We buy for a group of public broadcasters and regional survey offices by open tender. Their crews need a multi-rotor camera aircraft with a stabilised mount, to film and photograph from the air.

1. We will take 500 a year. It is a premium product, but bids are compared on cost of ownership, so parts broken in a hard landing must be cheap to replace.
2. It carries 2 kg, camera included. With our 0.8 kg reflex camera and its batteries it takes off at no more than 5.8 kg.
3. With that camera it hovers for 18 minutes from a 14.8 V supply, drawing no more than 850 W.
4. If one motor stops, the pilot must still be able to fly back and land.
5. The camera with its 50 mm lens is 150 mm wide, 115 mm tall and 130 mm deep, with a 24 x 36 mm picture and a 1/4-20 UNC tripod socket. In a level hover with the camera level, no part of the aircraft may show.
6. The mount holds the horizon with the aircraft banked 30 degrees either way, and aims from 25 degrees up to straight down. Both axes reach 100 degrees a second. Crews must be able to balance other cameras.
7. It measures at most 1.5 m across the turning blades and 500 mm in height with batteries fitted. The mount must run through its full roll while the aircraft stands on hard, flat ground.
8. It works outdoors in dry weather, from dusty or grassy sites.
9. One person changes batteries without tools and cannot connect them the wrong way round.
10. Crews replace a motor, propeller or landing leg with hand tools and no soldering.
11. The maker is a plate-cutting and light machining shop. It does not cut carbon-fibre sheet, and there is money for two moulding or forming tools at most.

**Design reasoning**

**What the rotors must lift**

At 5.8 kg each of eight rotors (the count is settled below) carries 5.8 x 9.81 / 8 = 7.1 N. The heavier case is a 2 kg payload. My mass estimate without payload is 5.7 kg, so that aircraft weighs 7.7 kg, or 76 N. I expect 17.5 to 19.5 N from a 15 x 7.5 inch propeller at 21 A, still to be tested. Eight give at least 140 N, 1.8 times the heaviest weight.

**Flying home on seven**

Six larger rotors would fit the 1.5 m limit at about 18 inches and have more disc area. But when one stops, balancing lift and yaw leaves the opposite rotor at zero thrust, with no margin for control. With eight, the worst-loaded rotor carries about 0.18 of the weight: 13.7 N at 76 N, inside its 17.5 N.

The motors stand on a 1,100 mm circle. Neighbours are 421 mm apart, so 381 mm propellers clear by 40 mm and the span is 1,481 mm. Thirteen-inch propellers would do with booms 50 mm shorter, but would take about 850 W at 5.8 kg and 990 W at the 6.4 kg that the aircraft would then weigh, 140 W too much. The larger ones turn more slowly, so the motors are wound for 600 KV, not 770.

**One tube, one clamp**

Two tools rule out a moulded hub, motor mounts and gimbal corners. I use one 25 x 23 mm bought carbon tube everywhere and one split clamp half in glass-filled nylon. An aircraft takes 146 halves, or 73,000 a year, which pays for a mould. Of these, 22 are moulded with thinner core pins and tapped M3. They sit under the motor, servo and gimbal plates, so a plate comes off while its clamp stays set. The second tool forms the dome.

At the outer hub clamp a boom carries 20 N x 442 mm = 8.8 N m. Its section modulus is 435 mm³, so the stress is 20 MPa in flight. A landing with all 76 N on one leg makes it about 60 MPa.

The hub is two octagonal plates, 228 mm across flats and 28 mm apart, with the booms clamped between. Flat plates are routed from phenolic laminate, which needs no tool: 2 mm in general, 3 mm for the gimbal plate and camera tray, which their loads bend. The two servo plates are 3 mm aluminium, because they hold the belts taut.

**Legs outside the picture**

Legs on the gimbal's frame would let the camera pan, but need a third driven axis. I hang them from the booms and let the aircraft turn to pan. One stands under the tail boom and two under the booms beside the nose, 45 degrees off the lens's line. The lowest parts at the nose boom's tip lie about 14.5 degrees above the lens; a 24 mm high picture behind a 50 mm lens ends at 13.5 degrees.

Each leg is two 2.5 mm plates of 7075, laser cut as a truss and bent to meet at the toe. Phenolic is too limp for such slender bars.

**Holding the horizon**

The camera's tilt axis lies 28 mm above the roll axis. Holding 2.2 kg of payload and cradle at 35 degrees takes 2.2 x 9.81 x 0.028 x sin 35 = 0.35 N m. Reaching 100 degrees a second in 0.1 s adds about 0.26 N m, for an inertia near 0.015 kg m². The tilt drive, which hangs on one side only, adds up to about 0.2 N m. Roll therefore needs about 0.8 N m.

A servo directly on the axis would give about 0.4 N m lasting, and put its gear play straight into the picture. A toothed belt from 18 to 90 teeth gives 2 N m lasting, 4 N m peak and 750 / 5 = 150 degrees a second unloaded. Tilt uses 18 to 108 teeth: 2.6 N m lasting, 4.5 peak and 125 degrees a second. With the payload 10 mm out of balance, tilt must hold 2 x 9.81 x 0.01 = 0.2 N m. A potentiometer on each axis closes the loop.

The roll shaft runs in two 6800 bearings about 27 mm apart. The payload hangs 128 mm ahead of the rear one, so its weight puts 21.6 x 128 / 27.2 = 102 N on the front bearing. The roll belt's peak pull, 93 N at 44 mm behind the rear one, adds about 150 N. The rear one takes more, up to 80 + 242 = 322 N, against a static rating of about 585 N. Each tilt pivot has one 688 bearing. All are sealed against dust.

**Balancing any camera**

The tray hangs on four 6 mm rods that slide in pinched hangers, and the camera screw slides in a 24 mm slot. The cradle's tube can sit from 37 to 76 mm under the tilt axis. A plastic tube 18.5 mm long on each rod stops it at 37 mm, since any higher its strips could reach the top tube at full roll. The hangers stand 160 mm apart inside, which leaves 5 mm on each side of the camera.

**Keeping vibration out**

The gimbal hangs on four rubber mounts, 72 mm apart in front and 108 mm behind. Peak roll torque puts 4,000 x 54 / 8,424 = 26 N on a rear mount, and peak tilt torque 4,500 / (2 x 76) = 30 N on each mount of a pair. Full payload and cradle hang 12 mm ahead of the front pair and add 21.6 x 88 / (2 x 76) = 12.5 N to each of its mounts. At the tilt drive's full peak these would see about 42 N against a rating of 40 N, so the torque limit in each servo is set to 1.5 N m at its axis: 12.5 + 1,500 / 152 + 1,500 x 36 / 8,424 = 29 N. Four posts catch the gimbal after 2 mm of stretch if rubber tears.

**Power and wiring**

Two bought packs of 10.4 Ah in parallel hold 308 Wh. They lie on a tray above the dome under two hook-and-loop straps. Plus and minus use 6 and 5 mm bullet connectors, which cannot be crossed, and both halves are shrouded because the first pack makes the second inlet live.

One round board feeds eight speed controllers and eight fused branches. Motor wires run inside the booms to a keyed plug at the tip, with slack to draw it out. The navigation board with its compass stands 228 mm out on the tail boom, away from the hub's heavy currents, though that boom's own motor wires pass below it.

**Building and mending**

The hub closes first on all eight booms, then come motors, legs, boards, dome and tray. The gimbal's fixed part goes on its mounts, the roll frame, with its tilt belt already on, slides into the bearings and the roll belt follows. Camera, packs and propellers come last. A propeller comes off with one nut; a motor with its plate, four nuts and one plug; a leg plate with four clamp screws and the toe screw.

**Check against the brief**

1. Volume and ownership cost: tooling suits 500 a year; cost is not worked out, and the legs, booms and propellers that a hard landing breaks must be priced before release.
2. Payload of 2 kg: met on lift; the gimbal's front mounts stay inside their rating in steady flight with the drives limited, which is to be tested. A full-thrust climb near 2 g brings them to 2 x 12.5 + 16 = 41 N, so they need a higher rating. Take-off mass: missed. Frame 2,350 g, rotors 725, gimbal 1,055, packs 1,600 and camera 800 add up to about 6,530 g before wiring, at least 730 g over. Clamp halves (270 g), their steel screws and nuts (325 g) and hub plates (165 g) come to only about 760 g, so the rest of the frame and the gimbal must be lightened with them; how far has to be worked out, and any excess left put to the buyer.
3. Hover: missed on power. The 15-inch propellers take about 850 x 13 / 15 = 737 W at 5.8 kg, but about 880 W at 6.53 kg, 30 W over before wiring. There 18 minutes take 264 of the 308 Wh, so new packs should last, which a hover must confirm. Taking the 730 g out of the packs would leave 167 Wh, under 14 minutes at 737 W, so it has to come out of the frame and the gimbal. Power falls to 850 W at about 6.38 kg.
4. One motor stopped: thrust suffices; to be tested.
5. Camera and clear picture: met in a level hover, with the nose boom's tip at about 14.5 degrees, one degree outside the picture, which must be checked through the lens. Flying forward with the nose only about a degree down brings the nose boom into shot.
6. Aim: met, with 35 degrees of roll each way and tilt from 30 up to 90 down. Speed: met by calculation, as at 100 degrees a second the drives still have about 4 / 3 = 1.3 N m for roll and 4.5 / 5 = 0.9 N m for tilt, to be tested under load. Balancing: met on the tilt axis for cameras less than 160 mm wide whose centre of mass lies about 16 to 55 mm above the base and 23 to 41 mm ahead of the tripod thread; missed on the roll axis: the tray can slide sideways on its tube, but a camera balanced for tilt stays 28 mm above the roll axis, where only the drive holds it.
7. Size: met, 1,481 mm across and 452 mm high. Roll on the ground: met, with only about 8 mm under the tilt belt, so not on grass.
8. Dry, dusty sites: sealed gimbal bearings and a dome over the main boards; to be tested. Grass: short only, as the level mount stands about 57 mm off the ground; the buyer must say how long it grows.
9. Batteries: met.
10. Repairs: met; spare motors are supplied with their plugs already fitted.
11. Tools: met, one mould and one forming tool.

Some weak spots stay open. A leg may buckle at about 58 N sideways at the toe, less than the aircraft's weight, an estimate to be tested; its 5 mm bars must be widened if a skidding landing can reach that. The packs are rated for 208 A together, while everything would draw 216 A with the speed controllers at 25 A each. Overloaded packs can burn, so each controller is set to 21 A: 216 - 32 = 184 A, which leaves a tenth for packs that share unevenly. The main supply has no fuse, since a blown one would drop the aircraft, so every live joint on the distribution board, the copper links included, must be covered with electronics-grade silicone once it is soldered; the model lacks this coat so far. The gimbal has no end stops; its controller limits travel, but a broken potentiometer lead could let a servo run on, so both axes need stops.

The model that follows doesn't have the lighter frame and gimbal yet. Next to do:

1. A lighter frame and gimbal, and a new mass sum; release waits for them.
2. End stops, roll balance adjustment and stronger front mounts for the gimbal, the silicone on the distribution board, and prices for legs, booms and propellers, also before release.
3. The buyer's answer on grass, and on mass if still needed.

design.py (build123d, millimetres) builds the pieces and their assembly, and ends with product, the parts list, where each made piece names the folder of its shop programs. Part 1 of 3:

FILE: design.py
"""Eight-rotor camera aircraft with a two-axis belt-driven gimbal.

Aircraft coordinates: x to the nose, y to the left, z up from the plane of the booms.
"""
import math
from collections import defaultdict

from build123d import *


# Stance
BOOM_Z = 295  # plane of the booms over the ground, so that the gimbal rolls freely when landed
HEADING = -45  # nose, from +x
ROTORS = 8
BLADE_ANGLES = (12, 30, 24, 80, 22, 30, 105, 90)

# Tubes, plates and the split clamp
TUBE_D, TUBE_WALL = 25, 1
PLATE_T, STOUT_T = 2, 3  # stout: the plates that their load bends
M3_HOLE = 3.2
HOLE_RIM = 4.5  # from a screw hole to a plate's edge
CLAMP_H = 14  # from the tube's axis to the face that bears on a plate; every screw stands a thread or more out of its nut
CLAMP_W = 7
CLAMP_SCREW = 16.5  # from the tube's axis to each screw
CLAMP_GAP = 0.25  # each half stops this short of the middle, so that the screws squeeze the tube
CLAMP_RING, CLAMP_WEB = 15, 2.6
CLAMP_CORE = 2.2  # the cored holes of the threaded half, which are drilled out and tapped M3
DRAFT = 1
DECK, STOUT_DECK = CLAMP_H + PLATE_T, CLAMP_H + STOUT_T

# Hub and booms
MOTOR_R = 550
BOOM_START, BOOM_L = 71, 500
HUB_CLAMPS = (74.5, 108)
HUB_FLAT, HUB_CORNER, HUB_EYE = 114, 10, 60
SPACER_R = 70  # circle of the board spacers
WIRE_WINDOW = (56, 20, 25)  # radius, length, width
HUB_WINDOW = (78, 105, 9, 20)  # radii and half widths
WINDOW_R = 4
TIP_CLAMP = 17  # each side of the motor

# Motor and propeller
MOTOR_D, MOTOR_BASE_H, MOTOR_CAN_H, MOTOR_CAP_H = 35, 9, 32, 6
MOTOR_GAP = 0.5
MOTOR_CAP_Z = MOTOR_BASE_H + MOTOR_GAP + MOTOR_CAN_H
MOTOR_H = MOTOR_CAP_Z + MOTOR_CAP_H
MOTOR_HOLES = (19, 25)
MOTOR_SHAFT, MOTOR_TUBE, MOTOR_THREAD = 4, 11, 5
STATOR_D, STATOR_STACK, STATOR_Z, STATOR_TEETH = 28, 22, 14, 12
MAGNETS, MAGNET_T, AIR_GAP = 14, 1.9, 0.4
MOTOR_BEARING, MOTOR_BEARING_Z = (9, 4), (3, 35)  # 684
ADAPTER_D, ADAPTER_T, ADAPTER_BOSS, ADAPTER_H = 22, 3, 11, 8
ADAPTER_PCD, ADAPTER_HOLE, ADAPTER_PILOT = 16, 2.7, 4.5
STUD_D, STUD_L, STUD_THREAD = 6, 24, 17
PROP_D, PROP_PITCH = 381, 190  # 15 x 7.5 in
PROP_HUB_D, PROP_HUB_H = 18, 9
# radius, chord, thickness, steepest angle
BLADE = ((5.8, 11.5, 6.9, 12), (18.5, 15, 5.8, 22), (34.6, 24.2, 4.4, 28), (57.7, 33.5, 3.7, 28), (86.6, 35.8, 3.1, 28), (115.5, 32.3, 2.5, 28),
         (144.3, 26.6, 2.1, 28), (167.4, 19.6, 1.6, 28), (182.4, 12.7, 1.3, 28), (PROP_D / 2, 4.6, 0.9, 28))

LEG_BOOMS = (1, 4, 7)
LEG_CLAMPS = (317, 360)
LEG_T, LEG_BAR, LEG_BEND_R = 2.5, 5, 15
EDGE_BREAK = 0.3
LEG_TOE = (446, 460)
LEG_KNEE, LEG_ANKLE = -28, -268  # the two bends
LEG_TRUSS = (-33, -163, -252)  # heights of the truss's cross bars
LEG_FORK = 14  # from the inner bar to the diagonal
TOE_SCREW = (448, -283)

# Electronics under the dome
BOARD_T, POWER_T = 1.6, 2
SPACER_H = 12
BOARD_Z = DECK + SPACER_H
BOARD_TOP, NAV_TOP = BOARD_Z + POWER_T, BOARD_Z + BOARD_T
ESC_TOP = BOARD_TOP + BOARD_T
POWER_R = 87
ESC_R, ESC_L, ESC_W, ESC_PLAY = 42, 52, 26, 0.3
ESC_EAR, ESC_EAR_D, ESC_LEDGE = (39, 17.5), 8, 2.5  # a controller lies over its bay on two screwed ears and on its inner end
PHASE_X, PHASE_PITCH, PHASE_HOLE = 13.5, 7.5, 2
LINK_X, LINK_Y, LINK_SPAN, LINK_D, LINK_HOLE = 28, 10.5, 6, 1.6, 1.8
LINK_LEG, LINK_BEND = 4.6, 2.4
BUS_PADS = ((17, 11.5), (20, 11.5))  # on a controller: data, clock
BUS_TAPS = ((17, 20), (20, 20))  # their partners on the distribution board
INLET_R, INLET_SPAN, INLET_HOLE = 21, 12, 4.6
# Each outlet is a fused Micro-Fit socket at the board's rim, beside this boom, on its left (1) or right (-1)
OUTLETS = {"nose light": (0, 1), "right light": (3, -1), "left light": (5, -1), "left socket": (7, 1), "right socket": (3, 1),
           "video": (2, 1), "gimbal": (4, -1)}
OUTLET_PITCH, OUTLET_R, OUTLET_Z = 3, POWER_R - 8.7, BOARD_TOP + 2.3
OUTLET_PEG, OUTLET_PEG_D = 4.3, 3  # from its pins to the peg that takes the plug's pull
POWER_PLUG = (0, 32)
FC_SIZE, FC_HOLES = 50, 45
FC_DAMPER_D, FC_DAMPER_H = 8, 15
FC_Z = BOARD_TOP + FC_DAMPER_H
FC_PLUGS = {"power": (-6.5, 20.5), "buzzer": (9, 20.5), "receiver": (9, -20.5), "gimbal": (-6, -20.5), "navigation": (-20.5, 0)}
RIM_R = 112  # where receiver and buzzer stand on the top plate
PHASE_PLUG, PHASE_PLUG_PITCH, PHASE_PLUG_IN = (5.1, 11.9, 11), 3.5, 3  # each half of an MR30, inside the boom's tip
RECEIVER = (17, 28, 10)
BUZZER_D, BUZZER_H = 12, 9

# Dome, tray and batteries
POST_L, POST_STUD, POST_THREAD = 60, 6, 10
POST_ANGLES = (22.5, 157.5, 202.5, 337.5)
DOME_R, DOME_H, DOME_WALL = 104, 42, 0.8
DOME_WAIST, DOME_CROWN, DOME_ROUND, DOME_VENT = 96, 83, 12, 20
LARGE_WASHER = (M3_HOLE, 15, 1)
TRAY_SPACER, TRAY_THREAD = 8, 5  # the tray is screwed down on metal; the dome hangs between rubber washers round the spacers
RUBBER_WASHER, DOME_HOLE = (6.5, 12, 4), 7
SPACER_Z = BOARD_TOP + POST_L + LARGE_WASHER[2]
DOME_TOP = SPACER_Z + (TRAY_SPACER + DOME_WALL) / 2
RUBBER_ROOM = (TRAY_SPACER - DOME_WALL) / 2  # each washer is squeezed by a tenth
TRAY_Z = SPACER_Z + TRAY_SPACER
PACK = (200, 52, 47)
PACK_X, PACK_ROUND = -9, 5
TRAY_L, TRAY_WINDOW = 170, (48, 34)
GRIP_STRIP, GRIP_PITCH = (12, 100, 4), 77
PACK_Z = TRAY_Z + PLATE_T + GRIP_STRIP[2]
STRAP_W, STRAP_T, STRAP_X, STRAP_PITCH = 25, 2.5, -5, 80
PACK_LEADS = (-15, 19)  # where the heavy leads leave a pack's end: from its middle, and over its base
BALANCE_PLUG, BALANCE_LEAD, BALANCE_RISE = (8, 15, 5), (14, 12, 1.5), 10  # JST XH, five poles
BALANCE_AT = (6, 6)
SLEEVE_D, SLEEVE_L, SLEEVE_TAIL_D, SLEEVE_TAIL_L = 9.5, 21, 7, 7  # each half of a bullet connector, which hangs in its lead
PLUG_AT, PLUG_LEAN = (121, 42), 28  # radius and height of the connectors' joints
PLUS_BULLET, MINUS_BULLET, BULLET_L = 6, 5, 9  # unlike, so that a pack can't be plugged in the wrong way round
BULLET_SUNK, NOSE_WALL, NOSE_PLAY = 1, 0.9, 0.05  # the pack's half has an insulated nose that enters the aircraft's sleeve

# Navigation stack on the tail boom
NAV_R, NAV_CLAMP = 228, 36
NAV_SIZE, NAV_HOLES, NAV_STEP = 44, 36, 15
NAV_PLUG_Z = NAV_TOP + 2.5  # both sockets open sideways at the board's edge

# Fittings
LIGHT_L, LIGHT_W, LIGHT_T, LIGHT_R = 102, 11, 1.5, 427
MARKER_L, MARKER_W, MARKER_T, MARKER_R, MARKER_TURN = 103, 15, 0.2, 426, 68  # the tape by which the pilot tells the nose
VIDEO, VIDEO_AT = (40, 55, 16), (-56, -92)
VIDEO_PAD, VIDEO_PADS = (24, 20, 8), ((4, -11.5), (-7, 17.5))  # each side of the transmitter's centre of mass, clear of the hub's screws
ELBOW_NUT, ELBOW_OUT, ELBOW_BLOCK, ELBOW_L = (8, 6), 9.5, 7, 7  # SMA: the nut's flats and length; from the case to the barrel's axis
AERIAL_L, AERIAL_LEAN, AERIAL_KNUCKLE = 87, 33, 9
AERIAL_D = (8, 6, 4)  # knuckle, sleeve, whip
REGULATOR, REGULATOR_PAD = (42, 34, 18), (28, 28, 4)
TIE_W, TIE_T = 4.8, 1.2
TIE_HEAD = TUBE_D / 2 + 4.5
BAND_W, BAND_T, BAND_R = 14, 1.2, 170  # the hook-and-loop tie
BAND_ENDS = ((52, 19), (-52, 36))  # its flap and its tail: where each leaves the tube, and its length
TIED_LEAD = TUBE_D / 2 + 1.1  # from a tube's axis to a lead that is tied to it
ARM_TIE, CROSS_TIE = 72, 52
ACCESSORY_R, ACCESSORY_D, ACCESSORY_L, ACCESSORY_TAIL = 194, 8, 32, 18
ACCESSORY_Z = (TUBE_D + ACCESSORY_D) / 2

# Gimbal, fixed part
ISOLATOR_D, ISOLATOR_H, ISOLATOR_THREAD = 12, 20, 6
ISOLATOR_AT = ((10, 36), (-66, 54))  # the front and the rear pair, each side of the gimbal's centre of mass
CATCH_L, CATCH_HOLE = 25, 11  # posts that pass freely through the gimbal plate; their washers take it after 2 mm of stretch
CATCH_AT = ((48, 112.5), (SPACER_R, 157.5))  # radius and angle of each pair
TOP_TUBE_Z = -DECK - ISOLATOR_H - STOUT_DECK
TOP_TUBE_FRONT, TOP_TUBE_L, TOP_CLAMPS = 41, 180, (0, -48)
DOWN_X, DOWN_L, KNEE_CLAMPS = -114, 92, (24, 41)
BUTT_GAP = 14  # from a tube's axis to the end of the tube that butts on it
BUTT_CLAMPS = (25, 36)
ROLL_Z, CROSS_X, CROSS_DROP = -182, -130, 10  # the cross tube hangs a little under the roll axis
ROLL_CLAMPS, ROLL_DOWN_CLAMPS = (-103, -81), (29, 47)
ROLL_HOUSING_X, ROLL_HOUSING_L, ROLL_STEP_BORE = -108, 32, 16.5
ROLL_BEARING = (10, 19, 5, 12.9)  # 6800-2RS: bore, outside, width, inner ring
ROLL_FLANGE_T, ROLL_SHOULDER, ROLL_THREAD = 3, 12.5, 14
ROLL_FLOAT = 0.2  # the spacer is longer than the housing's step, so that the shaft's screw loads the inner rings and not the balls
ROLL_SPACER_L = ROLL_HOUSING_L - 2 * ROLL_BEARING[2] + ROLL_FLOAT
ROLL_COLLAR_D, ROLL_COLLAR_L = 16, 6  # keeps the spacer on the axis until the shaft comes
ROLL_SEAT = ROLL_HOUSING_X - CROSS_X - CLAMP_H  # from the flange's back to the first bearing
ROLL_SHAFT_L = ROLL_SEAT + ROLL_HOUSING_L - 0.3
CROSS_CLAMP = 9
DOWEL_D, DOWEL_PRESS, DOWEL_UP = 3, 0.02, 11  # two dowels centre the roll pulley on the shaft's flange
HOUSING_D, HOUSING_GROOVE = 27, 6.6  # each clamp lies in a groove of the bearing housing
LEAD_IN = 0.4

# Roll frame and cradle
ARM_Y, ARM_REACH, ARM_RISE = 114, 157, 14
ARM_TAIL, ARM_L = 21, 156
TILT = 23  # nose up
TILT_BEARING = (8, 16, 5, 10.6)  # 688-2RS
TILT_BEARING_Y, TILT_LIP_BORE = 108, 13.5
DRIVE_HOUSING_L, SENSOR_HOUSING_L = 12, 15
HANGER_Y, HANGER_T, HANGER_L, HANGER_BAR, HANGER_BOSS = 80, 10, 55, 9, 16
PINCH_X, PINCH_SLIT = 23.5, 1
ROD_D, ROD_L, ROD_THREAD = 6, 70, 10
ROD_STOP_D, ROD_STOP_L = 8, 37 - CLAMP_H - HANGER_BAR / 2  # a tube on each rod, which meets the hanger when the cradle's tube is 37 under the tilt axis
ROD_Y = HANGER_Y + HANGER_T / 2
FOOT_T, FOOT_CROWN, FOOT_THREAD = 8, 16, 6
HANGER_DROP = 66  # from the tilt axis to the cradle's tube: the rods slide in the hangers, between their stops at 37 and 76, to balance the camera
PIN_D, PIN_WALL, PIN_SLOT = 3, 0.6, 0.36  # ISO 8752 spring pin through hanger and shaft
TILT_SPACER_D, TILT_SPACER_L = 10.5, TILT_BEARING_Y - HANGER_Y - HANGER_T
TILT_FLANGE_D, TILT_FLANGE_T, TILT_PCD, TILT_PILOT = 26, 4, 18, 3
CRADLE_TUBE_L = 182
CAMERA_Y, CAMERA_CLAMP, CAMERA_SCREW_X = 6, 24, -32
CAMERA_TRAY_TAIL, CAMERA_SLOT = -54, (24, 6.6)  # slot for a 1/4-20 UNC screw
CAMERA_PAD = (42, 38, 4)
CAMERA_SCREW_L, CAMERA_SOCKET = 11, 6.5  # ISO 1222: the screw stands 4.5 proud of the squeezed pad
CAMERA_Z = -HANGER_DROP + STOUT_DECK + CAMERA_PAD[2]
# The camera's body from its right side to its left: y, back, front, base, top, corner radius
CAMERA_BODY = ((-81, -52, -20, 9, 71, 13), (-78, -57, -15, 1, 78, 15), (-70, -60, -13, -2, 83, 16), (-54, -62, -12, -2, 90, 16), (-30, -62, -12, -2, 96, 15),
               (0, -62, -12, -2, 97, 15), (28, -62, -12, -2, 94, 15), (48, -60, -13, -2, 87, 15), (60, -58, -14, -2, 82, 15), (66, -56, -16, 1, 77, 15), (69, -52, -20, 9, 70, 13))
# Its grip and its prism housing from the base up: z, back, front, right, left, corner radius
CAMERA_GRIP = ((1, -34, 5, -78, -47, 14), (13, -34, 7, -79, -46, 14), (25, -34, 7, -79, -46, 14), (37, -34, 7, -79, -46, 14), (49, -34, 6, -79, -46, 14),
               (60, -34, 6, -79, -46, 14), (70, -34, 7, -78, -46, 14), (77, -35, 2, -76, -47, 13), (81, -36, -7, -72, -49, 10))
CAMERA_PRISM = ((70, -56, -9, -37, 37, 12), (79, -58, -8, -36, 36, 12), (88, -59, -6, -33, 33, 12), (97, -59, -4, -28, 28, 12), (105, -57, -10, -22, 22, 12),
                (110, -54, -19, -17, 17, 11), (112, -50, -27, -13, 13, 9))
CAMERA_RIGHT, CAMERA_BACK, CAMERA_FRONT = CAMERA_BODY[0][0], min(row[1] for row in CAMERA_BODY), max(row[2] for row in CAMERA_BODY)
CAMERA_SCREEN, SCREEN_AT, CAMERA_EYEPIECE, EYEPIECE_Z = (68, 50), (8, 45), (30, 18), 90
CAMERA_SHOE, DIAL_AT, SHUTTER_AT = (18, 20, 2), (-33, 49, 78), (-3, -61, 78)
LENS_D, LENS_Z, LENS_FRONT, LENS_MOUNT_D = 77, 49, 61, 86
GLASS_D, GLASS_SEAT, GLASS_RIM, GLASS_CROWN = 51, 13, 9, 4  # depths from the lens's front
FOCUS_RING, FOCUS_RIBS = (22, 44), 48

# Servos, HTD 3M belts and potentiometers
SERVO_L, SERVO_W, SERVO_UP, SERVO_DOWN, SERVO_AXIS = 40.4, 20, 10, 26.7, 10.1  # standard servo
SERVO_EARS, SERVO_EAR_T, SERVO_HOLES = 54.5, 2.5, (49.5, 10)
SERVO_COLLAR, SPLINE_D, SPLINE_TOP = 11.6, 5.9, 15.4  # 25-tooth spline
SERVO_MID = SERVO_AXIS - SERVO_L / 2
SERVO_OFFSET, SERVO_CLAMPS = 35, (6, -12)
SERVO_RAIL = 16  # from the servo's shaft to the edge of the plate's rail that carries it from the clamps
BELT_PITCH, BELT_W, BELT_LAND, BELT_BACK = 3, 9, 0.38, 0.8
BELT_TOOTH = ((0.35, 1.1), (0.75, 0.65), (0.85, 0))  # half a tooth: along, deep; without its root fillet
PINION_TEETH, ROLL_TEETH, TILT_TEETH = 18, 90, 108
ROLL_BELT_TEETH, TILT_BELT_TEETH = 108, 132
PINION_Z, PINION_FLANGE = 13, 22  # teeth begin this far above the servo's ears
PULLEY_W, PULLEY_WEB, PULLEY_RIM, SPOKES, SPOKE_W = 10, 4, 4, 6, 4
GROOVE_D, GROOVE_DEPTH, TOOTH_ROUND = 1.9, 1.25, 0.3  # HTD 3M
PULLEY_BOSS, PULLEY_BOSS_H, ROLL_HUB_D, TILT_HUB_D, SPOKE_ROUND = 12, 15, 32, 28, 3
TILT_PULLEY_Y = ARM_Y + CLAMP_H - SERVO_EAR_T + PINION_Z
POT_D, POT_H, POT_BUSH, POT_BUSH_L, POT_SHAFT, POT_SHAFT_L = 22, 13, 10, 8, 4, 12.5
POT_PITCH, POT_CAP, POT_STANDOFF = 0.75, (13, 2.5), 30
BALL_D, BALL_W, BALL_EYE, BALL_NECK = 7, 5, 9, (5, 16)  # the ends of the link that keeps the roll potentiometer from turning
POT_BORE_L, POT_GRIP_Y, POT_GRIP_Z = 12, 105, 12.5  # where a set screw grips the spindle, in the tilt shaft and the roll pulley
SPINDLE_SCREW = (2, 3)
PRESS, SLIDE = 0.015, 0.01  # of the bearings' outer rings; of the shafts in their inner rings

ON_Z = (Align.CENTER, Align.CENTER, Align.MIN)
UNDER_Z = (Align.CENTER, Align.CENTER, Align.MAX)


def polar(radius, angle):
    return radius * math.cos(math.radians(angle)), radius * math.sin(math.radians(angle))


def pitch_radius(teeth):
    return teeth * BELT_PITCH / (2 * math.pi)


def belt_centres(belt_teeth, wheel_teeth):
    """Distance between the pinion's and the wheel's axes at which the belt is taut."""
    small, large = pitch_radius(PINION_TEETH), pitch_radius(wheel_teeth)
    centres = belt_teeth * BELT_PITCH / 3
    for _ in range(40):
        a = math.asin((large - small) / centres)
        centres += (belt_teeth * BELT_PITCH - 2 * centres * math.cos(a) - math.pi * (small + large) - 2 * a * (large - small)) / 2
    return centres


ROLL_CENTRES, TILT_CENTRES = belt_centres(ROLL_BELT_TEETH, ROLL_TEETH), belt_centres(TILT_BELT_TEETH, TILT_TEETH)
ROLL_SERVO_UP = math.sqrt(ROLL_CENTRES**2 - SERVO_OFFSET**2)
TILT_SERVO_BACK = math.sqrt(TILT_CENTRES**2 - SERVO_OFFSET**2)
SENSOR_LINK_L = ROLL_SERVO_UP - SERVO_CLAMPS[0]
POST_HOLES = [polar(SPACER_R, a) for a in POST_ANGLES]
ISOLATORS = [(x, side * y) for x, y in ISOLATOR_AT for side in (-1, 1)]
CATCH_POSTS = [polar(radius, side * angle) for radius, angle in CATCH_AT for side in (-1, 1)]
ESC_SCREWS = [(ESC_EAR[0], side * ESC_EAR[1]) for side in (-1, 1)]
MOTOR_SCREWS = [polar(MOTOR_HOLES[k % 2] / 2, 45 + 90 * k) for k in range(4)]
SERVO_SCREWS = [(SERVO_MID + i * SERVO_HOLES[0] / 2, j * SERVO_HOLES[1] / 2) for i in (-1, 1) for j in (-1, 1)]
CROSS_SCREWS = [(i * CROSS_CLAMP, j * CLAMP_SCREW - CROSS_DROP) for i in (-1, 1) for j in (-1, 1)]
DOWELS = [(0, DOWEL_UP), (0, -CLAMP_SCREW - CROSS_DROP)]
CLAMP_EDGE = CLAMP_SCREW + HOLE_RIM


def square(side):
    return [(i * side / 2, j * side / 2) for i in (-1, 1) for j in (-1, 1)]


def clamp_holes(stations, centre=0):
    """The two screws of each clamp on a tube that runs along x."""
    return [(x, centre + side * CLAMP_SCREW) for x in stations for side in (-1, 1)]


def rounded(corners, radius):
    """A polygon with all corners rounded."""
    turn = sum(a[0] * b[1] - a[1] * b[0] for a, b in zip(corners, [*corners[1:], corners[0]]))
    with BuildSketch(mode=Mode.PRIVATE) as shape:
        Polygon(*(corners if turn > 0 else corners[::-1]), align=None)
        fillet(shape.vertices(), radius)
    return shape.sketch


def plate(outline, holes, windows=(), thickness=PLATE_T):
    """A flat plate with M3 clearance holes and windows."""
    with BuildPart() as part:
        with BuildSketch():
            add(outline)
            for window in windows:
                add(window, mode=Mode.SUBTRACT)
            if holes:
                with Locations(*holes):
                    Circle(M3_HOLE / 2, mode=Mode.SUBTRACT)
        extrude(amount=thickness)
    return part.part


def turned(profile):
    """A body of revolution about z from (radius, z) corners."""
    with BuildPart() as part:
        with BuildSketch(Plane.XZ):
            Polygon(*profile, align=None)
        revolve(axis=Axis.Z)
    return part.part


def ring(bore, outside, length):
    with BuildPart() as part:
        Cylinder(outside / 2, length, align=ON_Z)
        Cylinder(bore / 2, length, align=ON_Z, mode=Mode.SUBTRACT)
    return part.part


def block(size, radius):
    with BuildPart() as part:
        with BuildSketch():
            RectangleRounded(size[0], size[1], radius)
        extrude(amount=size[2])
    return part.part


# ---------------------------------------------------------------- airframe

def clamp_half(hole, drafted=True):
    """Saddle, two screw posts and the web between them; the tube runs along x."""
    high = CLAMP_H - CLAMP_GAP
    lean = high * math.tan(math.radians(DRAFT))
    with BuildPart() as half:
        with BuildSketch(Plane.YZ):
            Circle(CLAMP_RING)
        extrude(amount=CLAMP_W, both=True)
        with BuildSketch(Plane.XY.offset(CLAMP_GAP)):
            Rectangle(CLAMP_W - 0.6, 2 * CLAMP_SCREW)
        extrude(amount=high, taper=DRAFT, mode=Mode.INTERSECT)
        with BuildSketch(Plane.XY.offset(CLAMP_GAP)):
            Rectangle(CLAMP_WEB + lean, 2 * CLAMP_SCREW)
        extrude(amount=high, taper=DRAFT)
        with Locations((0, -CLAMP_SCREW, CLAMP_GAP), (0, CLAMP_SCREW, CLAMP_GAP)):
            Cone(CLAMP_W / 2, CLAMP_W / 2 - lean, high, align=ON_Z)
            if drafted:
                Cone(hole / 2 + lean / 2, hole / 2, high, align=ON_Z, mode=Mode.SUBTRACT)
            else:
                Cylinder(hole / 2, high, align=ON_Z, mode=Mode.SUBTRACT)
        with BuildSketch(Plane.YZ):
            Circle(TUBE_D / 2)
        extrude(amount=CLAMP_W, both=True, mode=Mode.SUBTRACT)
    return half.part


def make_clamp_half():
    return clamp_half(M3_HOLE)


def make_threaded_clamp_half():
    """Tapped M3, so that the clamp stays set on its tube while a motor or a servo is taken off with its plate"""
    return clamp_half(3, drafted=False)


def make_tube(length):
    with BuildPart() as tube:
        with BuildSketch(Plane.YZ):
            Circle(TUBE_D / 2)
            Circle(TUBE_D / 2 - TUBE_WALL, mode=Mode.SUBTRACT)
        extrude(amount=length)
    return tube.part


def make_centre_plate():
    near, far, narrow, wide = HUB_WINDOW
    lightening = rounded([(near, -narrow), (far, -wide), (far, wide), (near, narrow)], WINDOW_R)
    with BuildPart() as part:
        with BuildSketch() as outline:
            RegularPolygon(HUB_FLAT, ROTORS, major_radius=False, rotation=180 / ROTORS)
            fillet(outline.vertices(), HUB_CORNER)
            Circle(HUB_EYE / 2, mode=Mode.SUBTRACT)
            with PolarLocations(0, ROTORS):
                with Locations(*clamp_holes(HUB_CLAMPS), polar(SPACER_R, 180 / ROTORS)):
                    Circle(M3_HOLE / 2, mode=Mode.SUBTRACT)
            with Locations(*ISOLATORS, *CATCH_POSTS[:2]):
                Circle(M3_HOLE / 2, mode=Mode.SUBTRACT)
            with PolarLocations(WIRE_WINDOW[0], ROTORS):
                RectangleRounded(*WIRE_WINDOW[1:], WINDOW_R, mode=Mode.SUBTRACT)
            with PolarLocations(0, ROTORS, 180 / ROTORS):
                add(lightening, mode=Mode.SUBTRACT)
        extrude(amount=PLATE_T)
    return part.part


def make_motor_plate():
    outline = RectangleRounded(2 * (TIP_CLAMP + HOLE_RIM), 2 * CLAMP_EDGE, HOLE_RIM)
    return plate(outline, clamp_holes((-TIP_CLAMP, TIP_CLAMP)) + MOTOR_SCREWS, [Circle(MOTOR_TUBE / 2 - 1)])


def leg_outline():
    """The truss seen from the side: x along the boom, y up."""
    inner, outer = LEG_CLAMPS[0] - HOLE_RIM, LEG_CLAMPS[1] + HOLE_RIM

    def bar(side, z):
        top, toe = ((inner, LEG_TOE[0]), (outer, LEG_TOE[1]))[side]
        return top + (toe - top) * (z + CLAMP_EDGE) / (CLAMP_EDGE - BOOM_Z) + (0.55 - 1.1 * side) * LEG_BAR, z

    top, mid, low = LEG_TRUSS
    fork = (bar(0, top)[0] + LEG_FORK, top)
    cells = ([fork, bar(1, mid), bar(1, top)], [bar(0, top), bar(0, mid), bar(1, mid), fork], [bar(0, mid), bar(0, low), bar(1, low), bar(1, mid)])
    windows = []
    for cell in cells:
        with BuildSketch() as window:
            Polygon(*cell, align=None)
            offset(amount=-LEG_BAR / 2, kind=Kind.INTERSECTION)
            fillet(window.vertices(), 1.2)
        windows.append(window.sketch)
    side = rounded([(inner, CLAMP_EDGE), (inner, -CLAMP_EDGE), (LEG_TOE[0], -BOOM_Z), (LEG_TOE[1], -BOOM_Z), (outer, -CLAMP_EDGE), (outer, CLAMP_EDGE)], HOLE_RIM)
    with BuildSketch() as truss:
        add(side)
        add(windows, mode=Mode.SUBTRACT)
        with Locations(((inner + outer) / 2, 0)):
            RectangleRounded(outer - inner - 4 * HOLE_RIM, 2 * CLAMP_SCREW - 2 * HOLE_RIM, WINDOW_R, mode=Mode.SUBTRACT)
        with Locations(*clamp_holes(LEG_CLAMPS), TOE_SCREW):
            Circle(M3_HOLE / 2, mode=Mode.SUBTRACT)
    return truss.sketch


def make_left_leg():
    """Flat on the clamps, then leaning in to meet its partner at the toe."""
    outline = leg_outline()
    shift = LEG_T * math.tan(math.atan2(CLAMP_H, LEG_KNEE - LEG_ANKLE) / 2)
    face = [(CLAMP_H, BOOM_Z), (CLAMP_H, LEG_KNEE), (0, LEG_ANKLE), (0, -2 * BOOM_Z)]
    with BuildPart() as leg:
        with BuildSketch(Plane.YZ):
            Polygon(*face, *[(y + LEG_T, z - shift) for y, z in face[::-1]], align=None)
        extrude(amount=MOTOR_R, dir=(1, 0, 0))
        with BuildSketch(Plane.XZ):
            add(outline)
        extrude(amount=TUBE_D, both=True, mode=Mode.INTERSECT)
    return leg.part


def make_right_leg():
    return mirror(make_left_leg(), Plane.XZ)


def make_navigation_plate():
    outline = RectangleRounded(2 * (NAV_CLAMP + HOLE_RIM), NAV_HOLES + 2 * HOLE_RIM, HOLE_RIM)
    return plate(outline, clamp_holes((-NAV_CLAMP, NAV_CLAMP)) + square(NAV_HOLES), [SlotOverall(1.5 * NAV_CLAMP, NAV_HOLES / 2)])


# ---------------------------------------------------------------- rotor

def make_motor_base():
    with BuildPart() as base:
        Cylinder(MOTOR_D / 2, MOTOR_BASE_H, align=ON_Z)
        chamfer(base.edges().group_by(Axis.Z)[0], 2)
        with Locations((0, 0, MOTOR_THREAD)):
            Cylinder(MOTOR_D / 2 - 1.5, MOTOR_BASE_H, align=ON_Z, mode=Mode.SUBTRACT)
        with PolarLocations(MOTOR_D / 2 - 2, 4):
            with Locations((0, 0, MOTOR_THREAD - 0.5)):
                Box(8, 9, 4, mode=Mode.SUBTRACT)  # cooling slots; the wires leave by the outer one
        Cylinder(MOTOR_TUBE / 2, MOTOR_BEARING_Z[1] + MOTOR_BEARING[1], align=ON_Z)
        Cylinder(MOTOR_SHAFT / 2 + 1.5, MOTOR_H, align=ON_Z, mode=Mode.SUBTRACT)
        Cylinder(MOTOR_BEARING[0] / 2, MOTOR_BEARING_Z[0] + MOTOR_BEARING[1], align=ON_Z, mode=Mode.SUBTRACT)
        with Locations((0, 0, MOTOR_BEARING_Z[1])):
            Cylinder(MOTOR_BEARING[0] / 2, MOTOR_BEARING[1], align=ON_Z, mode=Mode.SUBTRACT)
        with Locations(*MOTOR_SCREWS):
            Cylinder(1.5, MOTOR_THREAD, align=ON_Z, mode=Mode.SUBTRACT)
    return base.part


def make_motor_stator():
    with BuildPart() as stator:
        with Locations((0, 0, STATOR_Z + STATOR_STACK / 2)):
            Cylinder(STATOR_D / 2, STATOR_STACK)
            Cylinder(STATOR_D / 2 - 1.2, STATOR_STACK + 6)  # the coils' ends
            Cylinder(MOTOR_TUBE / 2, MOTOR_H, mode=Mode.SUBTRACT)
            with PolarLocations(STATOR_D / 2 - 2, STATOR_TEETH):
                Box(8, 1.2, MOTOR_H, mode=Mode.SUBTRACT)
    return stator.part


def make_motor_bearing():
    return ring(MOTOR_SHAFT + 0.06, *MOTOR_BEARING)


def make_motor_can():
    return ring(STATOR_D + 2 * (AIR_GAP + MAGNET_T), MOTOR_D, MOTOR_CAN_H)


def make_motor_magnets():
    bore = STATOR_D / 2 + AIR_GAP
    with BuildPart() as magnets:
        with BuildSketch():
            Circle(bore + MAGNET_T)
            Circle(bore, mode=Mode.SUBTRACT)
            with PolarLocations(bore, MAGNETS):
                Rectangle(2 * MAGNET_T - 0.8, 1.4, mode=Mode.SUBTRACT)
        extrude(amount=STATOR_STACK)
    return magnets.part


def make_motor_bell():
    """The cap with the shaft pressed into it."""
    with BuildPart() as bell:
        with Locations((0, 0, MOTOR_CAP_Z)):
            Cylinder(MOTOR_D / 2, MOTOR_CAP_H, align=ON_Z)
        chamfer(bell.edges().group_by(Axis.Z)[-1], 2)
        with Locations((0, 0, MOTOR_H)):
            with PolarLocations(MOTOR_D / 2 - 3.5, 4, 45):
                Cylinder(2.5, MOTOR_CAP_H, align=UNDER_Z, mode=Mode.SUBTRACT)  # air holes
            with PolarLocations(ADAPTER_PCD / 2, 4):
                Cylinder(1.25, MOTOR_THREAD, align=UNDER_Z, mode=Mode.SUBTRACT)
        with Locations((0, 0, 1)):
            Cylinder(MOTOR_SHAFT / 2, MOTOR_H + 2, align=ON_Z)
        with Locations((0, 0, MOTOR_BEARING_Z[0] - 0.05)):
            Cylinder(3.5, 0.6, align=UNDER_Z)  # circlip
        with Locations((0, 0, MOTOR_CAP_Z)):
            Cylinder(2.8, MOTOR_CAP_Z - MOTOR_BEARING_Z[1] - MOTOR_BEARING[1], align=UNDER_Z)  # bears on the upper bearing
    return bell.part


def adapter_profile():
    top = ADAPTER_H + STUD_L
    return [(ADAPTER_D / 2, 0), (ADAPTER_D / 2, ADAPTER_T - LEAD_IN), (ADAPTER_D / 2 - LEAD_IN, ADAPTER_T), (ADAPTER_BOSS / 2, ADAPTER_T),
            (ADAPTER_BOSS / 2, ADAPTER_H), (STUD_D / 2, ADAPTER_H), (STUD_D / 2, top - 0.7), (STUD_D / 2 - 0.7, top)]


def make_propeller_adapter():
    bore = MOTOR_SHAFT / 2 + 0.05  # pilots on the motor's shaft
    with BuildPart() as adapter:
        add(turned([(0, ADAPTER_PILOT), (bore, ADAPTER_PILOT), (bore, LEAD_IN), (bore + LEAD_IN, 0), *adapter_profile(), (0, ADAPTER_H + STUD_L)]))
        with PolarLocations(ADAPTER_PCD / 2, 4):
            Cylinder(ADAPTER_HOLE / 2, ADAPTER_T, align=ON_Z, mode=Mode.SUBTRACT)
    return adapter.part


def blade_section(radius, chord, thick, steepest):
    """A cambered aerofoil across the blade, its leading edge toward +y."""
    angle = min(math.degrees(math.atan(PROP_PITCH / (2 * math.pi * radius))), steepest)
    stations = ((1, 0.06), (0.7, 0.32), (0.35, 0.5), (0.1, 0.37))  # from the leading edge, half thickness

    def point(s, h):
        return (0.45 - s) * chord, 0.14 * chord * s * (1 - s) - 0.02 * chord + h * thick

    points = [point(s, h) for s, h in stations] + [point(0, 0)] + [point(s, -h) for s, h in stations[::-1]]
    with BuildSketch(Plane(origin=(radius, 0, PROP_HUB_H / 2), x_dir=(0, *polar(1, angle)), z_dir=(1, 0, 0)), mode=Mode.PRIVATE) as section:
        with BuildLine():
            Spline(*points)
            Line(points[-1], points[0])
        make_face()
    return section.sketch.face()


def make_anticlockwise_propeller():
    sections = [blade_section(*row) for row in BLADE]
    with BuildPart() as blade:
        loft(sections)
    with BuildPart() as propeller:
        Cylinder(PROP_HUB_D / 2, PROP_HUB_H, align=ON_Z)
        with PolarLocations(0, 2):
            add(blade.part)
        Cylinder(STUD_D / 2 + 0.05, PROP_HUB_H, align=ON_Z, mode=Mode.SUBTRACT)
    return propeller.part


def make_clockwise_propeller():
    return mirror(make_anticlockwise_propeller(), Plane.XZ)


# ---------------------------------------------------------------- boards, dome and batteries

def outlet_angle(name):
    k, side = OUTLETS[name]
    return (side / 2 - k) * 360 / ROTORS


def make_distribution_board():
    with BuildPart() as board:
        with BuildSketch():
            Circle(POWER_R)
            with PolarLocations(ESC_R - ESC_PLAY + POWER_R / 2, ROTORS):
                RectangleRounded(POWER_R, ESC_W + 2 * ESC_PLAY, 1, mode=Mode.SUBTRACT)
            with PolarLocations(SPACER_R, ROTORS, 180 / ROTORS):
                Circle(M3_HOLE / 2, mode=Mode.SUBTRACT)
            with Locations(*square(FC_HOLES)):
                Circle(M3_HOLE / 2, mode=Mode.SUBTRACT)
            with PolarLocations(ESC_R + LINK_X, ROTORS):
                with GridLocations(1, 2 * (LINK_Y + LINK_SPAN), 1, 2):
                    Circle(LINK_HOLE / 2, mode=Mode.SUBTRACT)
            with PolarLocations(ESC_R, ROTORS):
                with Locations(*ESC_SCREWS):
                    Circle(M3_HOLE / 2, mode=Mode.SUBTRACT)
            with PolarLocations(INLET_R, 2, 180 / ROTORS):
                with GridLocations(1, INLET_SPAN, 1, 2):
                    Circle(INLET_HOLE / 2, mode=Mode.SUBTRACT)
            with Locations(*[polar(OUTLET_R + OUTLET_PEG, outlet_angle(name)) for name in OUTLETS]):
                Circle(OUTLET_PEG_D / 2, mode=Mode.SUBTRACT)
        extrude(amount=POWER_T)
    return board.part


def make_speed_controller():
    with BuildPart() as board:
        with BuildSketch() as outline:
            with Locations((-ESC_LEDGE, 0)):
                Rectangle(ESC_LEDGE + ESC_L, ESC_W, align=(Align.MIN, Align.CENTER))
            with Locations((ESC_EAR[0], 0)):
                SlotCenterToCenter(2 * ESC_EAR[1], ESC_EAR_D, rotation=90)
            fillet([corner for corner in outline.vertices() if abs(corner.Y) < ESC_EAR[1] - 1], 1.5)
            with Locations(*ESC_SCREWS):
                Circle(M3_HOLE / 2, mode=Mode.SUBTRACT)
            with Locations((LINK_X, -LINK_Y), (LINK_X, LINK_Y)):
                Circle(LINK_HOLE / 2, mode=Mode.SUBTRACT)
            with Locations(*[(PHASE_X, k * PHASE_PITCH) for k in (-1, 0, 1)]):
                Circle(PHASE_HOLE / 2, mode=Mode.SUBTRACT)
        extrude(amount=BOARD_T)
    return board.part


def make_supply_link():
    """A copper staple that carries one pole from the distribution board to a controller."""
    half = LINK_SPAN / 2
    with BuildPart() as link:
        with BuildLine(Plane.YZ):
            FilletPolyline((-half, -LINK_LEG), (-half, LINK_BEND + 0.5), (half, LINK_BEND + 0.5), (half, -LINK_LEG), radius=LINK_BEND)
        with BuildSketch(Plane.XY.offset(-LINK_LEG)):
            with Locations((0, -half)):
                Circle(LINK_D / 2)
        sweep()
    return link.part


def make_flight_controller():
    return plate(RectangleRounded(FC_SIZE, FC_SIZE, 2), square(FC_HOLES), thickness=BOARD_T)


def make_navigation_board():
    return plate(RectangleRounded(NAV_SIZE, NAV_SIZE, 3), square(NAV_HOLES), thickness=BOARD_T)


def make_satellite_receiver():
    return plate(RectangleRounded(NAV_SIZE, NAV_SIZE, 3), square(NAV_HOLES), thickness=BOARD_T)


def make_satellite_aerial():
    with BuildPart() as aerial:
        Box(22, 17, 6, align=ON_Z)  # the receiver's can
        with BuildSketch(Plane.XY.offset(6)):
            RectangleRounded(25, 25, 3)
        extrude(amount=4)
    return aerial.part


def dome_body(inset, below=0):
    """The dome's outside, or with an inset its inside; the rim lies on z = 0."""
    top = DOME_H - inset
    with BuildPart() as body:
        with BuildSketch(Plane.XZ) as section:
            with BuildLine():
                ThreePointArc((DOME_R - inset, 0), (DOME_WAIST - inset, DOME_H / 2), (DOME_CROWN - inset / 2, top))
                Polyline((DOME_CROWN - inset / 2, top), (0, top), (0, 0), (DOME_R - inset, 0))
            make_face()
            fillet(section.vertices().group_by(Axis.Y)[-1].sort_by(Axis.X)[-1], DOME_ROUND - inset)
        revolve(axis=Axis.Z)
        if below:
            Cone(DOME_R - inset + below / 3, DOME_R - inset, below, align=UNDER_Z)
    return body.part


def make_dome():
    outside, inside = dome_body(0), dome_body(DOME_WALL)
    with BuildPart() as dome:
        add(outside)
        add(inside, mode=Mode.SUBTRACT)
        with Locations((0, 0, DOME_H)):
            Hole(DOME_VENT / 2)
            with Locations(*POST_HOLES):
                Hole(DOME_HOLE / 2)
    return dome.part


def make_battery_tray():
    windows = [Pos(i * (TRAY_WINDOW[0] / 2 + 8), j * (TRAY_WINDOW[1] / 2 + 7)) * RectangleRounded(*TRAY_WINDOW, 2 * WINDOW_R) for i in (-1, 1) for j in (-1, 1)]
    return plate(RectangleRounded(TRAY_L, 2 * PACK[1], 2 * WINDOW_R), POST_HOLES, windows)


def make_grip_strip():
    return block(GRIP_STRIP, 2)


def make_battery():
    with BuildPart() as pack:
        Box(*PACK, align=ON_Z)
        fillet(pack.edges(), PACK_ROUND)
    return pack.part


def make_balance_plug():
    """The flat lead leaves the pack's end, on x = 0, and rises to the plug."""
    with BuildPart() as plug:
        with Locations(Rot(0, -BALANCE_RISE, 0)):
            Box(2 * BALANCE_LEAD[0], *BALANCE_LEAD[1:])
            with Locations((BALANCE_LEAD[0] + BALANCE_PLUG[0] / 2, 0, 0)):
                Box(*BALANCE_PLUG)
                with Locations((0, 0, BALANCE_PLUG[2] / 2)):
                    with GridLocations(1, BALANCE_LEAD[1] - 2, 1, 2):
                        Box(BALANCE_PLUG[0] - 2, 1, 1.6)  # the keys
        split(bisect_by=Plane.YZ)
    return plug.part


def make_battery_strap():
    """Round both packs and the tray, with its ends lapped on top."""
    high = PACK_Z + PACK[2] - TRAY_Z
    with BuildPart() as strap:
        with BuildSketch(Plane.YZ) as loop:
            Rectangle(2 * PACK[1], high, align=(Align.CENTER, Align.MIN))
            fillet(loop.vertices().group_by(Axis.Y)[-1], PACK_ROUND)
            inside = loop.sketch_local
            offset(amount=STRAP_T)
            with Locations((0, high + STRAP_T)):
                RectangleRounded(1.7 * PACK[1], 2 * STRAP_T, 2)
            add(inside, mode=Mode.SUBTRACT)
        extrude(amount=STRAP_W / 2, both=True)
    return strap.part


def bullet_sleeve():
    """Its outside from the joint, on z = 0, to the tail that is shrunk on the lead."""
    r, tail = SLEEVE_D / 2, SLEEVE_TAIL_D / 2
    return [(r - LEAD_IN, 0), (r, LEAD_IN), (r, SLEEVE_L - SLEEVE_TAIL_L), (tail, SLEEVE_L - SLEEVE_TAIL_L / 3), (tail, SLEEVE_L), (0, SLEEVE_L)]


def make_battery_socket(bullet):
    """The aircraft's half. Its sprung bullet is sunk in the sleeve, since one pack makes the other's inlet live."""
    r, deep = bullet / 2, BULLET_SUNK + BULLET_L
    well = r + NOSE_WALL + NOSE_PLAY
    return turned([(0, BULLET_SUNK), (r - 0.8, BULLET_SUNK), (r, BULLET_SUNK + 0.8), (r, deep), (well, deep), (well, 0), *bullet_sleeve()])


def make_battery_plug(bullet):
    """The pack's half, with its live contact sunk in the nose."""
    r, nose, tip = bullet / 2, bullet / 2 + NOSE_WALL, -BULLET_L - BULLET_SUNK / 2
    return turned([(0, 0), (r, 0), (r, tip), (nose - LEAD_IN, tip), (nose, tip + LEAD_IN), (nose, 0), *bullet_sleeve()])


def make_motor_plug():
    return block(PHASE_PLUG, 2)


def make_motor_socket():
    return block(PHASE_PLUG, 1.5)


def make_radio_receiver():
    with BuildPart() as receiver:
        add(block(RECEIVER, 2))
        fillet(receiver.edges().group_by(Axis.Z)[-1], 1.5)
    return receiver.part


def make_buzzer():
    with BuildPart() as buzzer:
        Cylinder(BUZZER_D / 2, BUZZER_H, align=ON_Z)
        with Locations((0, 0, BUZZER_H)):
            Hole(1, 2)
    return buzzer.part


def make_boom_strip(length, width, thickness):
    """Lies on top of a tube that runs along x."""
    with BuildPart() as strip:
        with BuildSketch(Plane.YZ):
            Circle(TUBE_D / 2 + thickness)
            Circle(TUBE_D / 2, mode=Mode.SUBTRACT)
            Rectangle(width, TUBE_D, align=(Align.CENTER, Align.MIN), mode=Mode.INTERSECT)
        extrude(amount=length / 2, both=True)
    return strip.part


def make_cable_tie():
    """Closed round a tube that runs along x, its head on top."""
    with BuildPart() as tie:
        with BuildSketch(Plane.YZ):
            Circle(TUBE_D / 2 + TIE_T)
            with Locations((0, TIE_HEAD)):
                Rectangle(6, 5, align=(Align.CENTER, Align.MAX))
            Circle(TUBE_D / 2, mode=Mode.SUBTRACT)
        extrude(amount=TIE_W / 2, both=True)
    return tie.part


def make_white_cable_tie():
    """A broad band wound round a tube that runs along x; its two ends stand off."""
    with BuildPart() as band:
        with BuildSketch(Plane.YZ):
            Circle(TUBE_D / 2 + 2 * BAND_T)
            for angle, length in BAND_ENDS:
                with PolarLocations(TUBE_D / 2 + 1.4 * BAND_T, 1, angle):
                    Rectangle(BAND_T, length, align=(Align.CENTER, Align.MAX))
            Circle(TUBE_D / 2, mode=Mode.SUBTRACT)
        extrude(amount=BAND_W / 2, both=True)
        fillet(band.edges().filter_by(lambda edge: abs(edge.length - BAND_T) < 0.01 and edge.center().Z < -TUBE_D), BAND_W / 3)
    return band.part


def make_lead_tie(leads, height=TIED_LEAD):
    """Closed round a tube that runs along x and a lead on top of it, or one above and one below; its head is at the side."""
    tube, lead = TUBE_D / 2, height - TUBE_D / 2
    touch = math.degrees(math.asin((tube - lead) / height))
    with BuildPart() as tie:
        with BuildSketch(Plane.YZ):
            with Locations((TIE_HEAD, 0)):
                Rectangle(5, 6, align=(Align.MAX, Align.CENTER))
            for more, mode in ((TIE_T, Mode.ADD), (0, Mode.SUBTRACT)):
                (a, b), (c, d) = polar(tube + more, touch), polar(lead + more, touch)
                Circle(tube + more, mode=mode)
                with PolarLocations(0, leads):
                    Polygon((-a, b), (a, b), (c, height + d), (-c, height + d), align=None, mode=mode)
                with PolarLocations(height, leads, 90):
                    Circle(lead + more, mode=mode)
        extrude(amount=TIE_W / 2, both=True)
    return tie.part


def make_accessory_socket():
    with BuildPart() as socket:
        Cylinder(ACCESSORY_D / 2, ACCESSORY_L, align=ON_Z)
        with Locations((0, 0, ACCESSORY_L)):
            Hole(2.8, 9)  # for a 5.5 x 2.1 plug
    return socket.part


def make_angled_socket():
    """The same barrel, upright on a tail that points to -x."""
    barrel = make_accessory_socket()
    with BuildPart() as socket:
        add(barrel)
        with BuildSketch(Plane.YZ):
            Circle(ACCESSORY_D / 2)
        extrude(amount=-ACCESSORY_TAIL)
        with BuildSketch(Plane.XZ):
            RectangleRounded(ACCESSORY_D + 2, ACCESSORY_D, 3)
        extrude(amount=ACCESSORY_D / 2 + 0.5, both=True)
    return socket.part


def make_video_transmitter():
    """Its aerial socket lies in the middle of the face toward -y."""
    with BuildPart() as case:
        Box(*VIDEO, align=UNDER_Z)
        fillet(case.edges().filter_by(Axis.Y), 2)
        with BuildSketch(Plane.XZ.offset(VIDEO[1] / 2)):
            with Locations((VIDEO[0] / 4, -VIDEO[2] / 2)):
                Circle(2)
        extrude(amount=-3, mode=Mode.SUBTRACT)  # the channel button lies sunk
    return case.part


def make_aerial_elbow():
    """A right-angled SMA plug: its nut stands on y = 0, its barrel points to -x."""
    with BuildPart() as elbow:
        with BuildSketch(Plane.XZ):
            RegularPolygon(ELBOW_NUT[0] / 2, 6, major_radius=False)
        extrude(amount=ELBOW_NUT[1])
        with Locations((0, -ELBOW_OUT, 0)):
            Box(ELBOW_BLOCK, ELBOW_BLOCK, ELBOW_BLOCK)
        with BuildSketch(Plane.YZ):
            with Locations((-ELBOW_OUT, 0)):
                Circle(6.35 / 2)
        extrude(amount=-ELBOW_L)
    return elbow.part


def make_video_aerial():
    """A barrel along -x with a knuckle at its end, from which the whip bends down and back."""
    knuckle, sleeve, whip = (d / 2 for d in AERIAL_D)
    rod = turned([(0, 0), (sleeve, 0), (sleeve, -AERIAL_L / 3), (whip, -AERIAL_L / 3 - 4), (whip, 1 - AERIAL_L), (whip - 1, -AERIAL_L), (0, -AERIAL_L)])
    with BuildPart() as aerial:
        with BuildSketch(Plane.YZ):
            Circle(knuckle - 0.5)
        extrude(amount=-AERIAL_KNUCKLE)
        with Locations((-AERIAL_KNUCKLE, 0, 0)):
            Cylinder(knuckle + 0.5, 2 * knuckle, rotation=(90, 0, 0))
            add(rod, rotation=(0, -AERIAL_LEAN, 0))
    return aerial.part


def make_servo_regulator():
    with BuildPart() as case:
        add(block(REGULATOR, 5))
        fillet(case.edges().group_by(Axis.Z)[-1], 4)
        with BuildSketch(Plane.XY.offset(REGULATOR[2] / 2)):  # seam between the case's halves
            Rectangle(REGULATOR[0] + 1, REGULATOR[1] + 1)
            RectangleRounded(REGULATOR[0] - 0.8, REGULATOR[1] - 0.8, 4.6, mode=Mode.SUBTRACT)
        extrude(amount=0.4, mode=Mode.SUBTRACT)
    return case.part

# ---------------------------------------------------------------- gimbal

def make_gimbal_plate():
    """Hangs on an isolator at each corner, with the top tube's clamps along its middle."""
    (front, narrow), (back, wide), (post_x, post_y), pad = *ISOLATOR_AT, CATCH_POSTS[1], ISOLATOR_D / 2 + 0.5
    left = [(front + pad, narrow + pad - 1), (post_x, post_y + CATCH_HOLE), (back - pad - 2, wide + pad + 1)]
    outline = rounded(left + [(x, -y) for x, y in left[::-1]], pad)
    middle, span = sum(TOP_CLAMPS) / 2, TOP_CLAMPS[0] - TOP_CLAMPS[1]
    windows = [Pos(middle, 0) * RectangleRounded(span - 4 * HOLE_RIM, 2 * CLAMP_EDGE, 2 * WINDOW_R),
               *[Pos((post_x + back) / 2, side * narrow) * RectangleRounded(20, 22, WINDOW_R) for side in (-1, 1)],
               *[Pos(*post) * Circle(CATCH_HOLE / 2) for post in CATCH_POSTS]]
    return plate(outline, ISOLATORS + clamp_holes(TOP_CLAMPS), windows, STOUT_T)


def make_corner_plate():
    """The top tube runs along y, the down tube along +x."""
    end = KNEE_CLAMPS[1] + HOLE_RIM
    outline = rounded([(-CLAMP_EDGE, -CLAMP_EDGE), (end, -CLAMP_EDGE), (end, CLAMP_EDGE), (-CLAMP_EDGE, CLAMP_EDGE)], HOLE_RIM)
    window = Pos(sum(KNEE_CLAMPS) / 2 - 2, 0) * RectangleRounded(KNEE_CLAMPS[1] - KNEE_CLAMPS[0], CLAMP_EDGE, WINDOW_R)
    return plate(outline, square(2 * CLAMP_SCREW) + clamp_holes(KNEE_CLAMPS), [window])


def make_corner_strip():
    """Ties one side of the roll frame's corner clamps together; the side arm crosses at the origin."""
    outline = Pos((BUTT_CLAMPS[1] - CLAMP_SCREW) / 2, 0) * SlotCenterToCenter(BUTT_CLAMPS[1] + CLAMP_SCREW, 2 * HOLE_RIM)
    return plate(outline, [(x, 0) for x in (-CLAMP_SCREW, CLAMP_SCREW, *BUTT_CLAMPS)])


def make_roll_plate():
    """x forward as on the aircraft, y up from the roll axis."""
    back, front = ROLL_CLAMPS[0] - HOLE_RIM, ROLL_CLAMPS[1] + HOLE_RIM
    low, top = ROLL_DOWN_CLAMPS[0] - HOLE_RIM, ROLL_DOWN_CLAMPS[1] + WINDOW_R
    outline = rounded([(back, -CLAMP_EDGE), (front, -CLAMP_EDGE), (front, CLAMP_EDGE), (DOWN_X + CLAMP_EDGE, top), (DOWN_X - CLAMP_EDGE, top),
                       (DOWN_X - CLAMP_EDGE, low), (back - 5, low - 2), (back, low - 8)], WINDOW_R)
    return plate(outline, clamp_holes(ROLL_CLAMPS) + [(x, y) for y, x in clamp_holes(ROLL_DOWN_CLAMPS, DOWN_X)])


def make_pivot_plate():
    """The tilt axis crosses the origin; the side arm comes from -x."""
    tail, neck = -BUTT_CLAMPS[1] - HOLE_RIM, -BUTT_CLAMPS[0] + HOLE_RIM
    outline = rounded([(tail, -CLAMP_EDGE), (neck, -CLAMP_EDGE), (CLAMP_EDGE, -HOLE_RIM - 1), (CLAMP_EDGE, HOLE_RIM + 1), (neck, CLAMP_EDGE), (tail, CLAMP_EDGE)], WINDOW_R)
    return plate(outline, clamp_holes([-x for x in BUTT_CLAMPS]) + [(-CLAMP_SCREW, 0), (CLAMP_SCREW, 0)])


def make_servo_plate():
    """The servo's shaft stands at the origin; the tube runs along x at y = -SERVO_OFFSET."""
    x0, x1, side = SERVO_MID - SERVO_EARS / 2 - 2, SERVO_MID + SERVO_EARS / 2 + 2, SERVO_W / 2 + 3.5
    c0, c1, far = SERVO_CLAMPS[1] - HOLE_RIM, SERVO_CLAMPS[0] + HOLE_RIM, -SERVO_OFFSET - CLAMP_EDGE
    outline = rounded([(x0, side), (x0, -SERVO_RAIL), (c0, -SERVO_RAIL), (c0, far), (c1, far), (c1, -SERVO_RAIL), (x1, -SERVO_RAIL), (x1, side)], 3)
    with BuildSketch() as window:
        with Locations((SERVO_MID, 0)):
            RectangleRounded(SERVO_L + 0.8, SERVO_W + 0.8, 1.6)
    return plate(outline, SERVO_SCREWS + clamp_holes(SERVO_CLAMPS, -SERVO_OFFSET), [window.sketch], STOUT_T)


def make_sensor_arm():
    """A lever under the roll potentiometer's nut; the link takes its end, so the body floats on its spindle and cannot turn."""
    eye, reach = POT_D / 2 - 2, CLAMP_SCREW
    touch = math.degrees(math.acos((eye - HOLE_RIM) / reach))
    (a, b), (c, d) = polar(eye, touch), polar(HOLE_RIM, touch)
    with BuildSketch() as outline:
        with BuildLine():
            ThreePointArc((a, b), (-eye, 0), (a, -b))
            Line((a, -b), (reach + c, -d))
            ThreePointArc((reach + c, -d), (reach + HOLE_RIM, 0), (reach + c, d))
            Line((reach + c, d), (a, b))
        make_face()
    return plate(outline.sketch, [(reach, 0)], [Circle(POT_BUSH / 2 + 0.1)])


def make_sensor_link():
    """Two ball ends on a threaded rod, along y."""
    with BuildPart() as link:
        with BuildSketch(Plane.XZ):
            Circle(1.5)
        extrude(amount=-SENSOR_LINK_L)
        for y, neck in ((0, -BALL_NECK[1]), (SENSOR_LINK_L, BALL_NECK[1])):
            with BuildSketch(Plane.XZ.offset(-y)):
                RectangleRounded(BALL_NECK[0], BALL_W - 1.4, 1.5)
            extrude(amount=neck)
        with Locations((0, 0), (0, SENSOR_LINK_L)):
            Cylinder(BALL_EYE / 2, BALL_W - 1)
            Cylinder(BALL_D / 2 - 0.5, BALL_W)
            Cylinder(1.55, BALL_W, mode=Mode.SUBTRACT)
    return link.part


def make_camera_tray():
    side = CAMERA_CLAMP + HOLE_RIM
    outline = rounded([(CLAMP_EDGE, -side), (CLAMP_EDGE, side), (-CLAMP_EDGE, side), (CAMERA_TRAY_TAIL, CAMERA_PAD[1] / 2 + 1),
                       (CAMERA_TRAY_TAIL, -CAMERA_PAD[1] / 2 - 1), (-CLAMP_EDGE, -side)], HOLE_RIM)
    slot = Pos(CAMERA_SCREW_X, 0) * SlotOverall(*CAMERA_SLOT)
    return plate(outline, [(x, y) for y, x in clamp_holes((-CAMERA_CLAMP, CAMERA_CLAMP))], [slot, Pos(4, 0) * RectangleRounded(18, 28, WINDOW_R)], STOUT_T)


def make_camera_pad():
    with BuildPart() as pad:
        with BuildSketch():
            RectangleRounded(*CAMERA_PAD[:2], WINDOW_R)
            SlotOverall(*CAMERA_SLOT, mode=Mode.SUBTRACT)
        extrude(amount=CAMERA_PAD[2])
    return pad.part


def hanger_outline():
    """A bar with a boss for the tilt shaft; y is up."""
    with BuildSketch() as outline:
        RectangleRounded(HANGER_L, HANGER_BAR, 2)
        Circle(HANGER_BOSS / 2)
        fillet([corner for corner in outline.vertices() if abs(corner.X) < HANGER_BOSS / 2 and corner.Y], WINDOW_R)
    return outline.sketch


def make_hanger():
    """Each end is slit, and pinches one of the cradle's rods."""
    outline, middle = hanger_outline(), HANGER_T / 2
    with BuildPart() as hanger:
        extrude(outline, HANGER_T)
        Cylinder(TILT_BEARING[0] / 2, HANGER_T, align=ON_Z, mode=Mode.SUBTRACT)
        with Locations((0, 0, HANGER_T)):
            Cone(TILT_BEARING[0] / 2, TILT_BEARING[0] / 2 + LEAD_IN, LEAD_IN, align=UNDER_Z, mode=Mode.SUBTRACT)
        with BuildSketch(Plane.XZ):
            with Locations((0, middle)):
                Circle(PIN_D / 2)
                with GridLocations(2 * CLAMP_SCREW, 1, 2, 1):
                    Circle(ROD_D / 2)
                with GridLocations(2 * CLAMP_SCREW + HANGER_L, 1, 2, 1):
                    Rectangle(HANGER_L, PINCH_SLIT)
        extrude(amount=HANGER_BOSS, both=True, mode=Mode.SUBTRACT)
        with Locations((-PINCH_X, 0, middle), (PINCH_X, 0, middle)):
            Cylinder(M3_HOLE / 2, middle, align=ON_Z, mode=Mode.SUBTRACT)
            Cylinder(1.5, middle, align=UNDER_Z, mode=Mode.SUBTRACT)  # M3
    return hanger.part


def foot_outline():
    """A saddle for the cradle's tube, with a seat for a rod on each side; y is up."""
    with BuildSketch() as outline:
        with Locations((0, CLAMP_GAP)):
            Rectangle(2 * CLAMP_SCREW + CLAMP_W, CLAMP_H - CLAMP_GAP, align=(Align.CENTER, Align.MIN))
        Circle(FOOT_CROWN)
        split(bisect_by=Plane.XZ.offset(-CLAMP_GAP), keep=Keep.BOTTOM)
        fillet([corner for corner in outline.vertices() if corner.Y > CLAMP_RING / 2 and abs(corner.X) < CLAMP_SCREW], WINDOW_R)
        Circle(TUBE_D / 2, mode=Mode.SUBTRACT)
    return outline.sketch


def make_hanger_foot():
    """The clamp's screws are tightened into it; their ends stand out, and the rods are screwed down on them."""
    outline = foot_outline()
    with BuildPart() as foot:
        extrude(outline, FOOT_T)
        with Locations(*[Location((x, 0, FOOT_T / 2), (-90, 0, 0)) for x in (-CLAMP_SCREW, CLAMP_SCREW)]):
            Cylinder(M3_HOLE / 2, CLAMP_H - FOOT_THREAD, align=ON_Z, mode=Mode.SUBTRACT)
            Cylinder(1.5, CLAMP_H, align=ON_Z, mode=Mode.SUBTRACT)  # M3
    return foot.part


def make_hanger_rod():
    r, top = ROD_D / 2 - SLIDE, ROD_L
    return turned([(0, ROD_THREAD), (1.5, ROD_THREAD), (1.5, 0), (r, 0), (r, top - LEAD_IN), (r - LEAD_IN, top), (1.5, top), (1.5, top - ROD_THREAD), (0, top - ROD_THREAD)])


def make_hanger_strip():
    """Ties the tops of two rods together, and stops them sliding out of their hanger."""
    return plate(SlotCenterToCenter(2 * CLAMP_SCREW, 2 * WINDOW_R), [(-CLAMP_SCREW, 0), (CLAMP_SCREW, 0)])
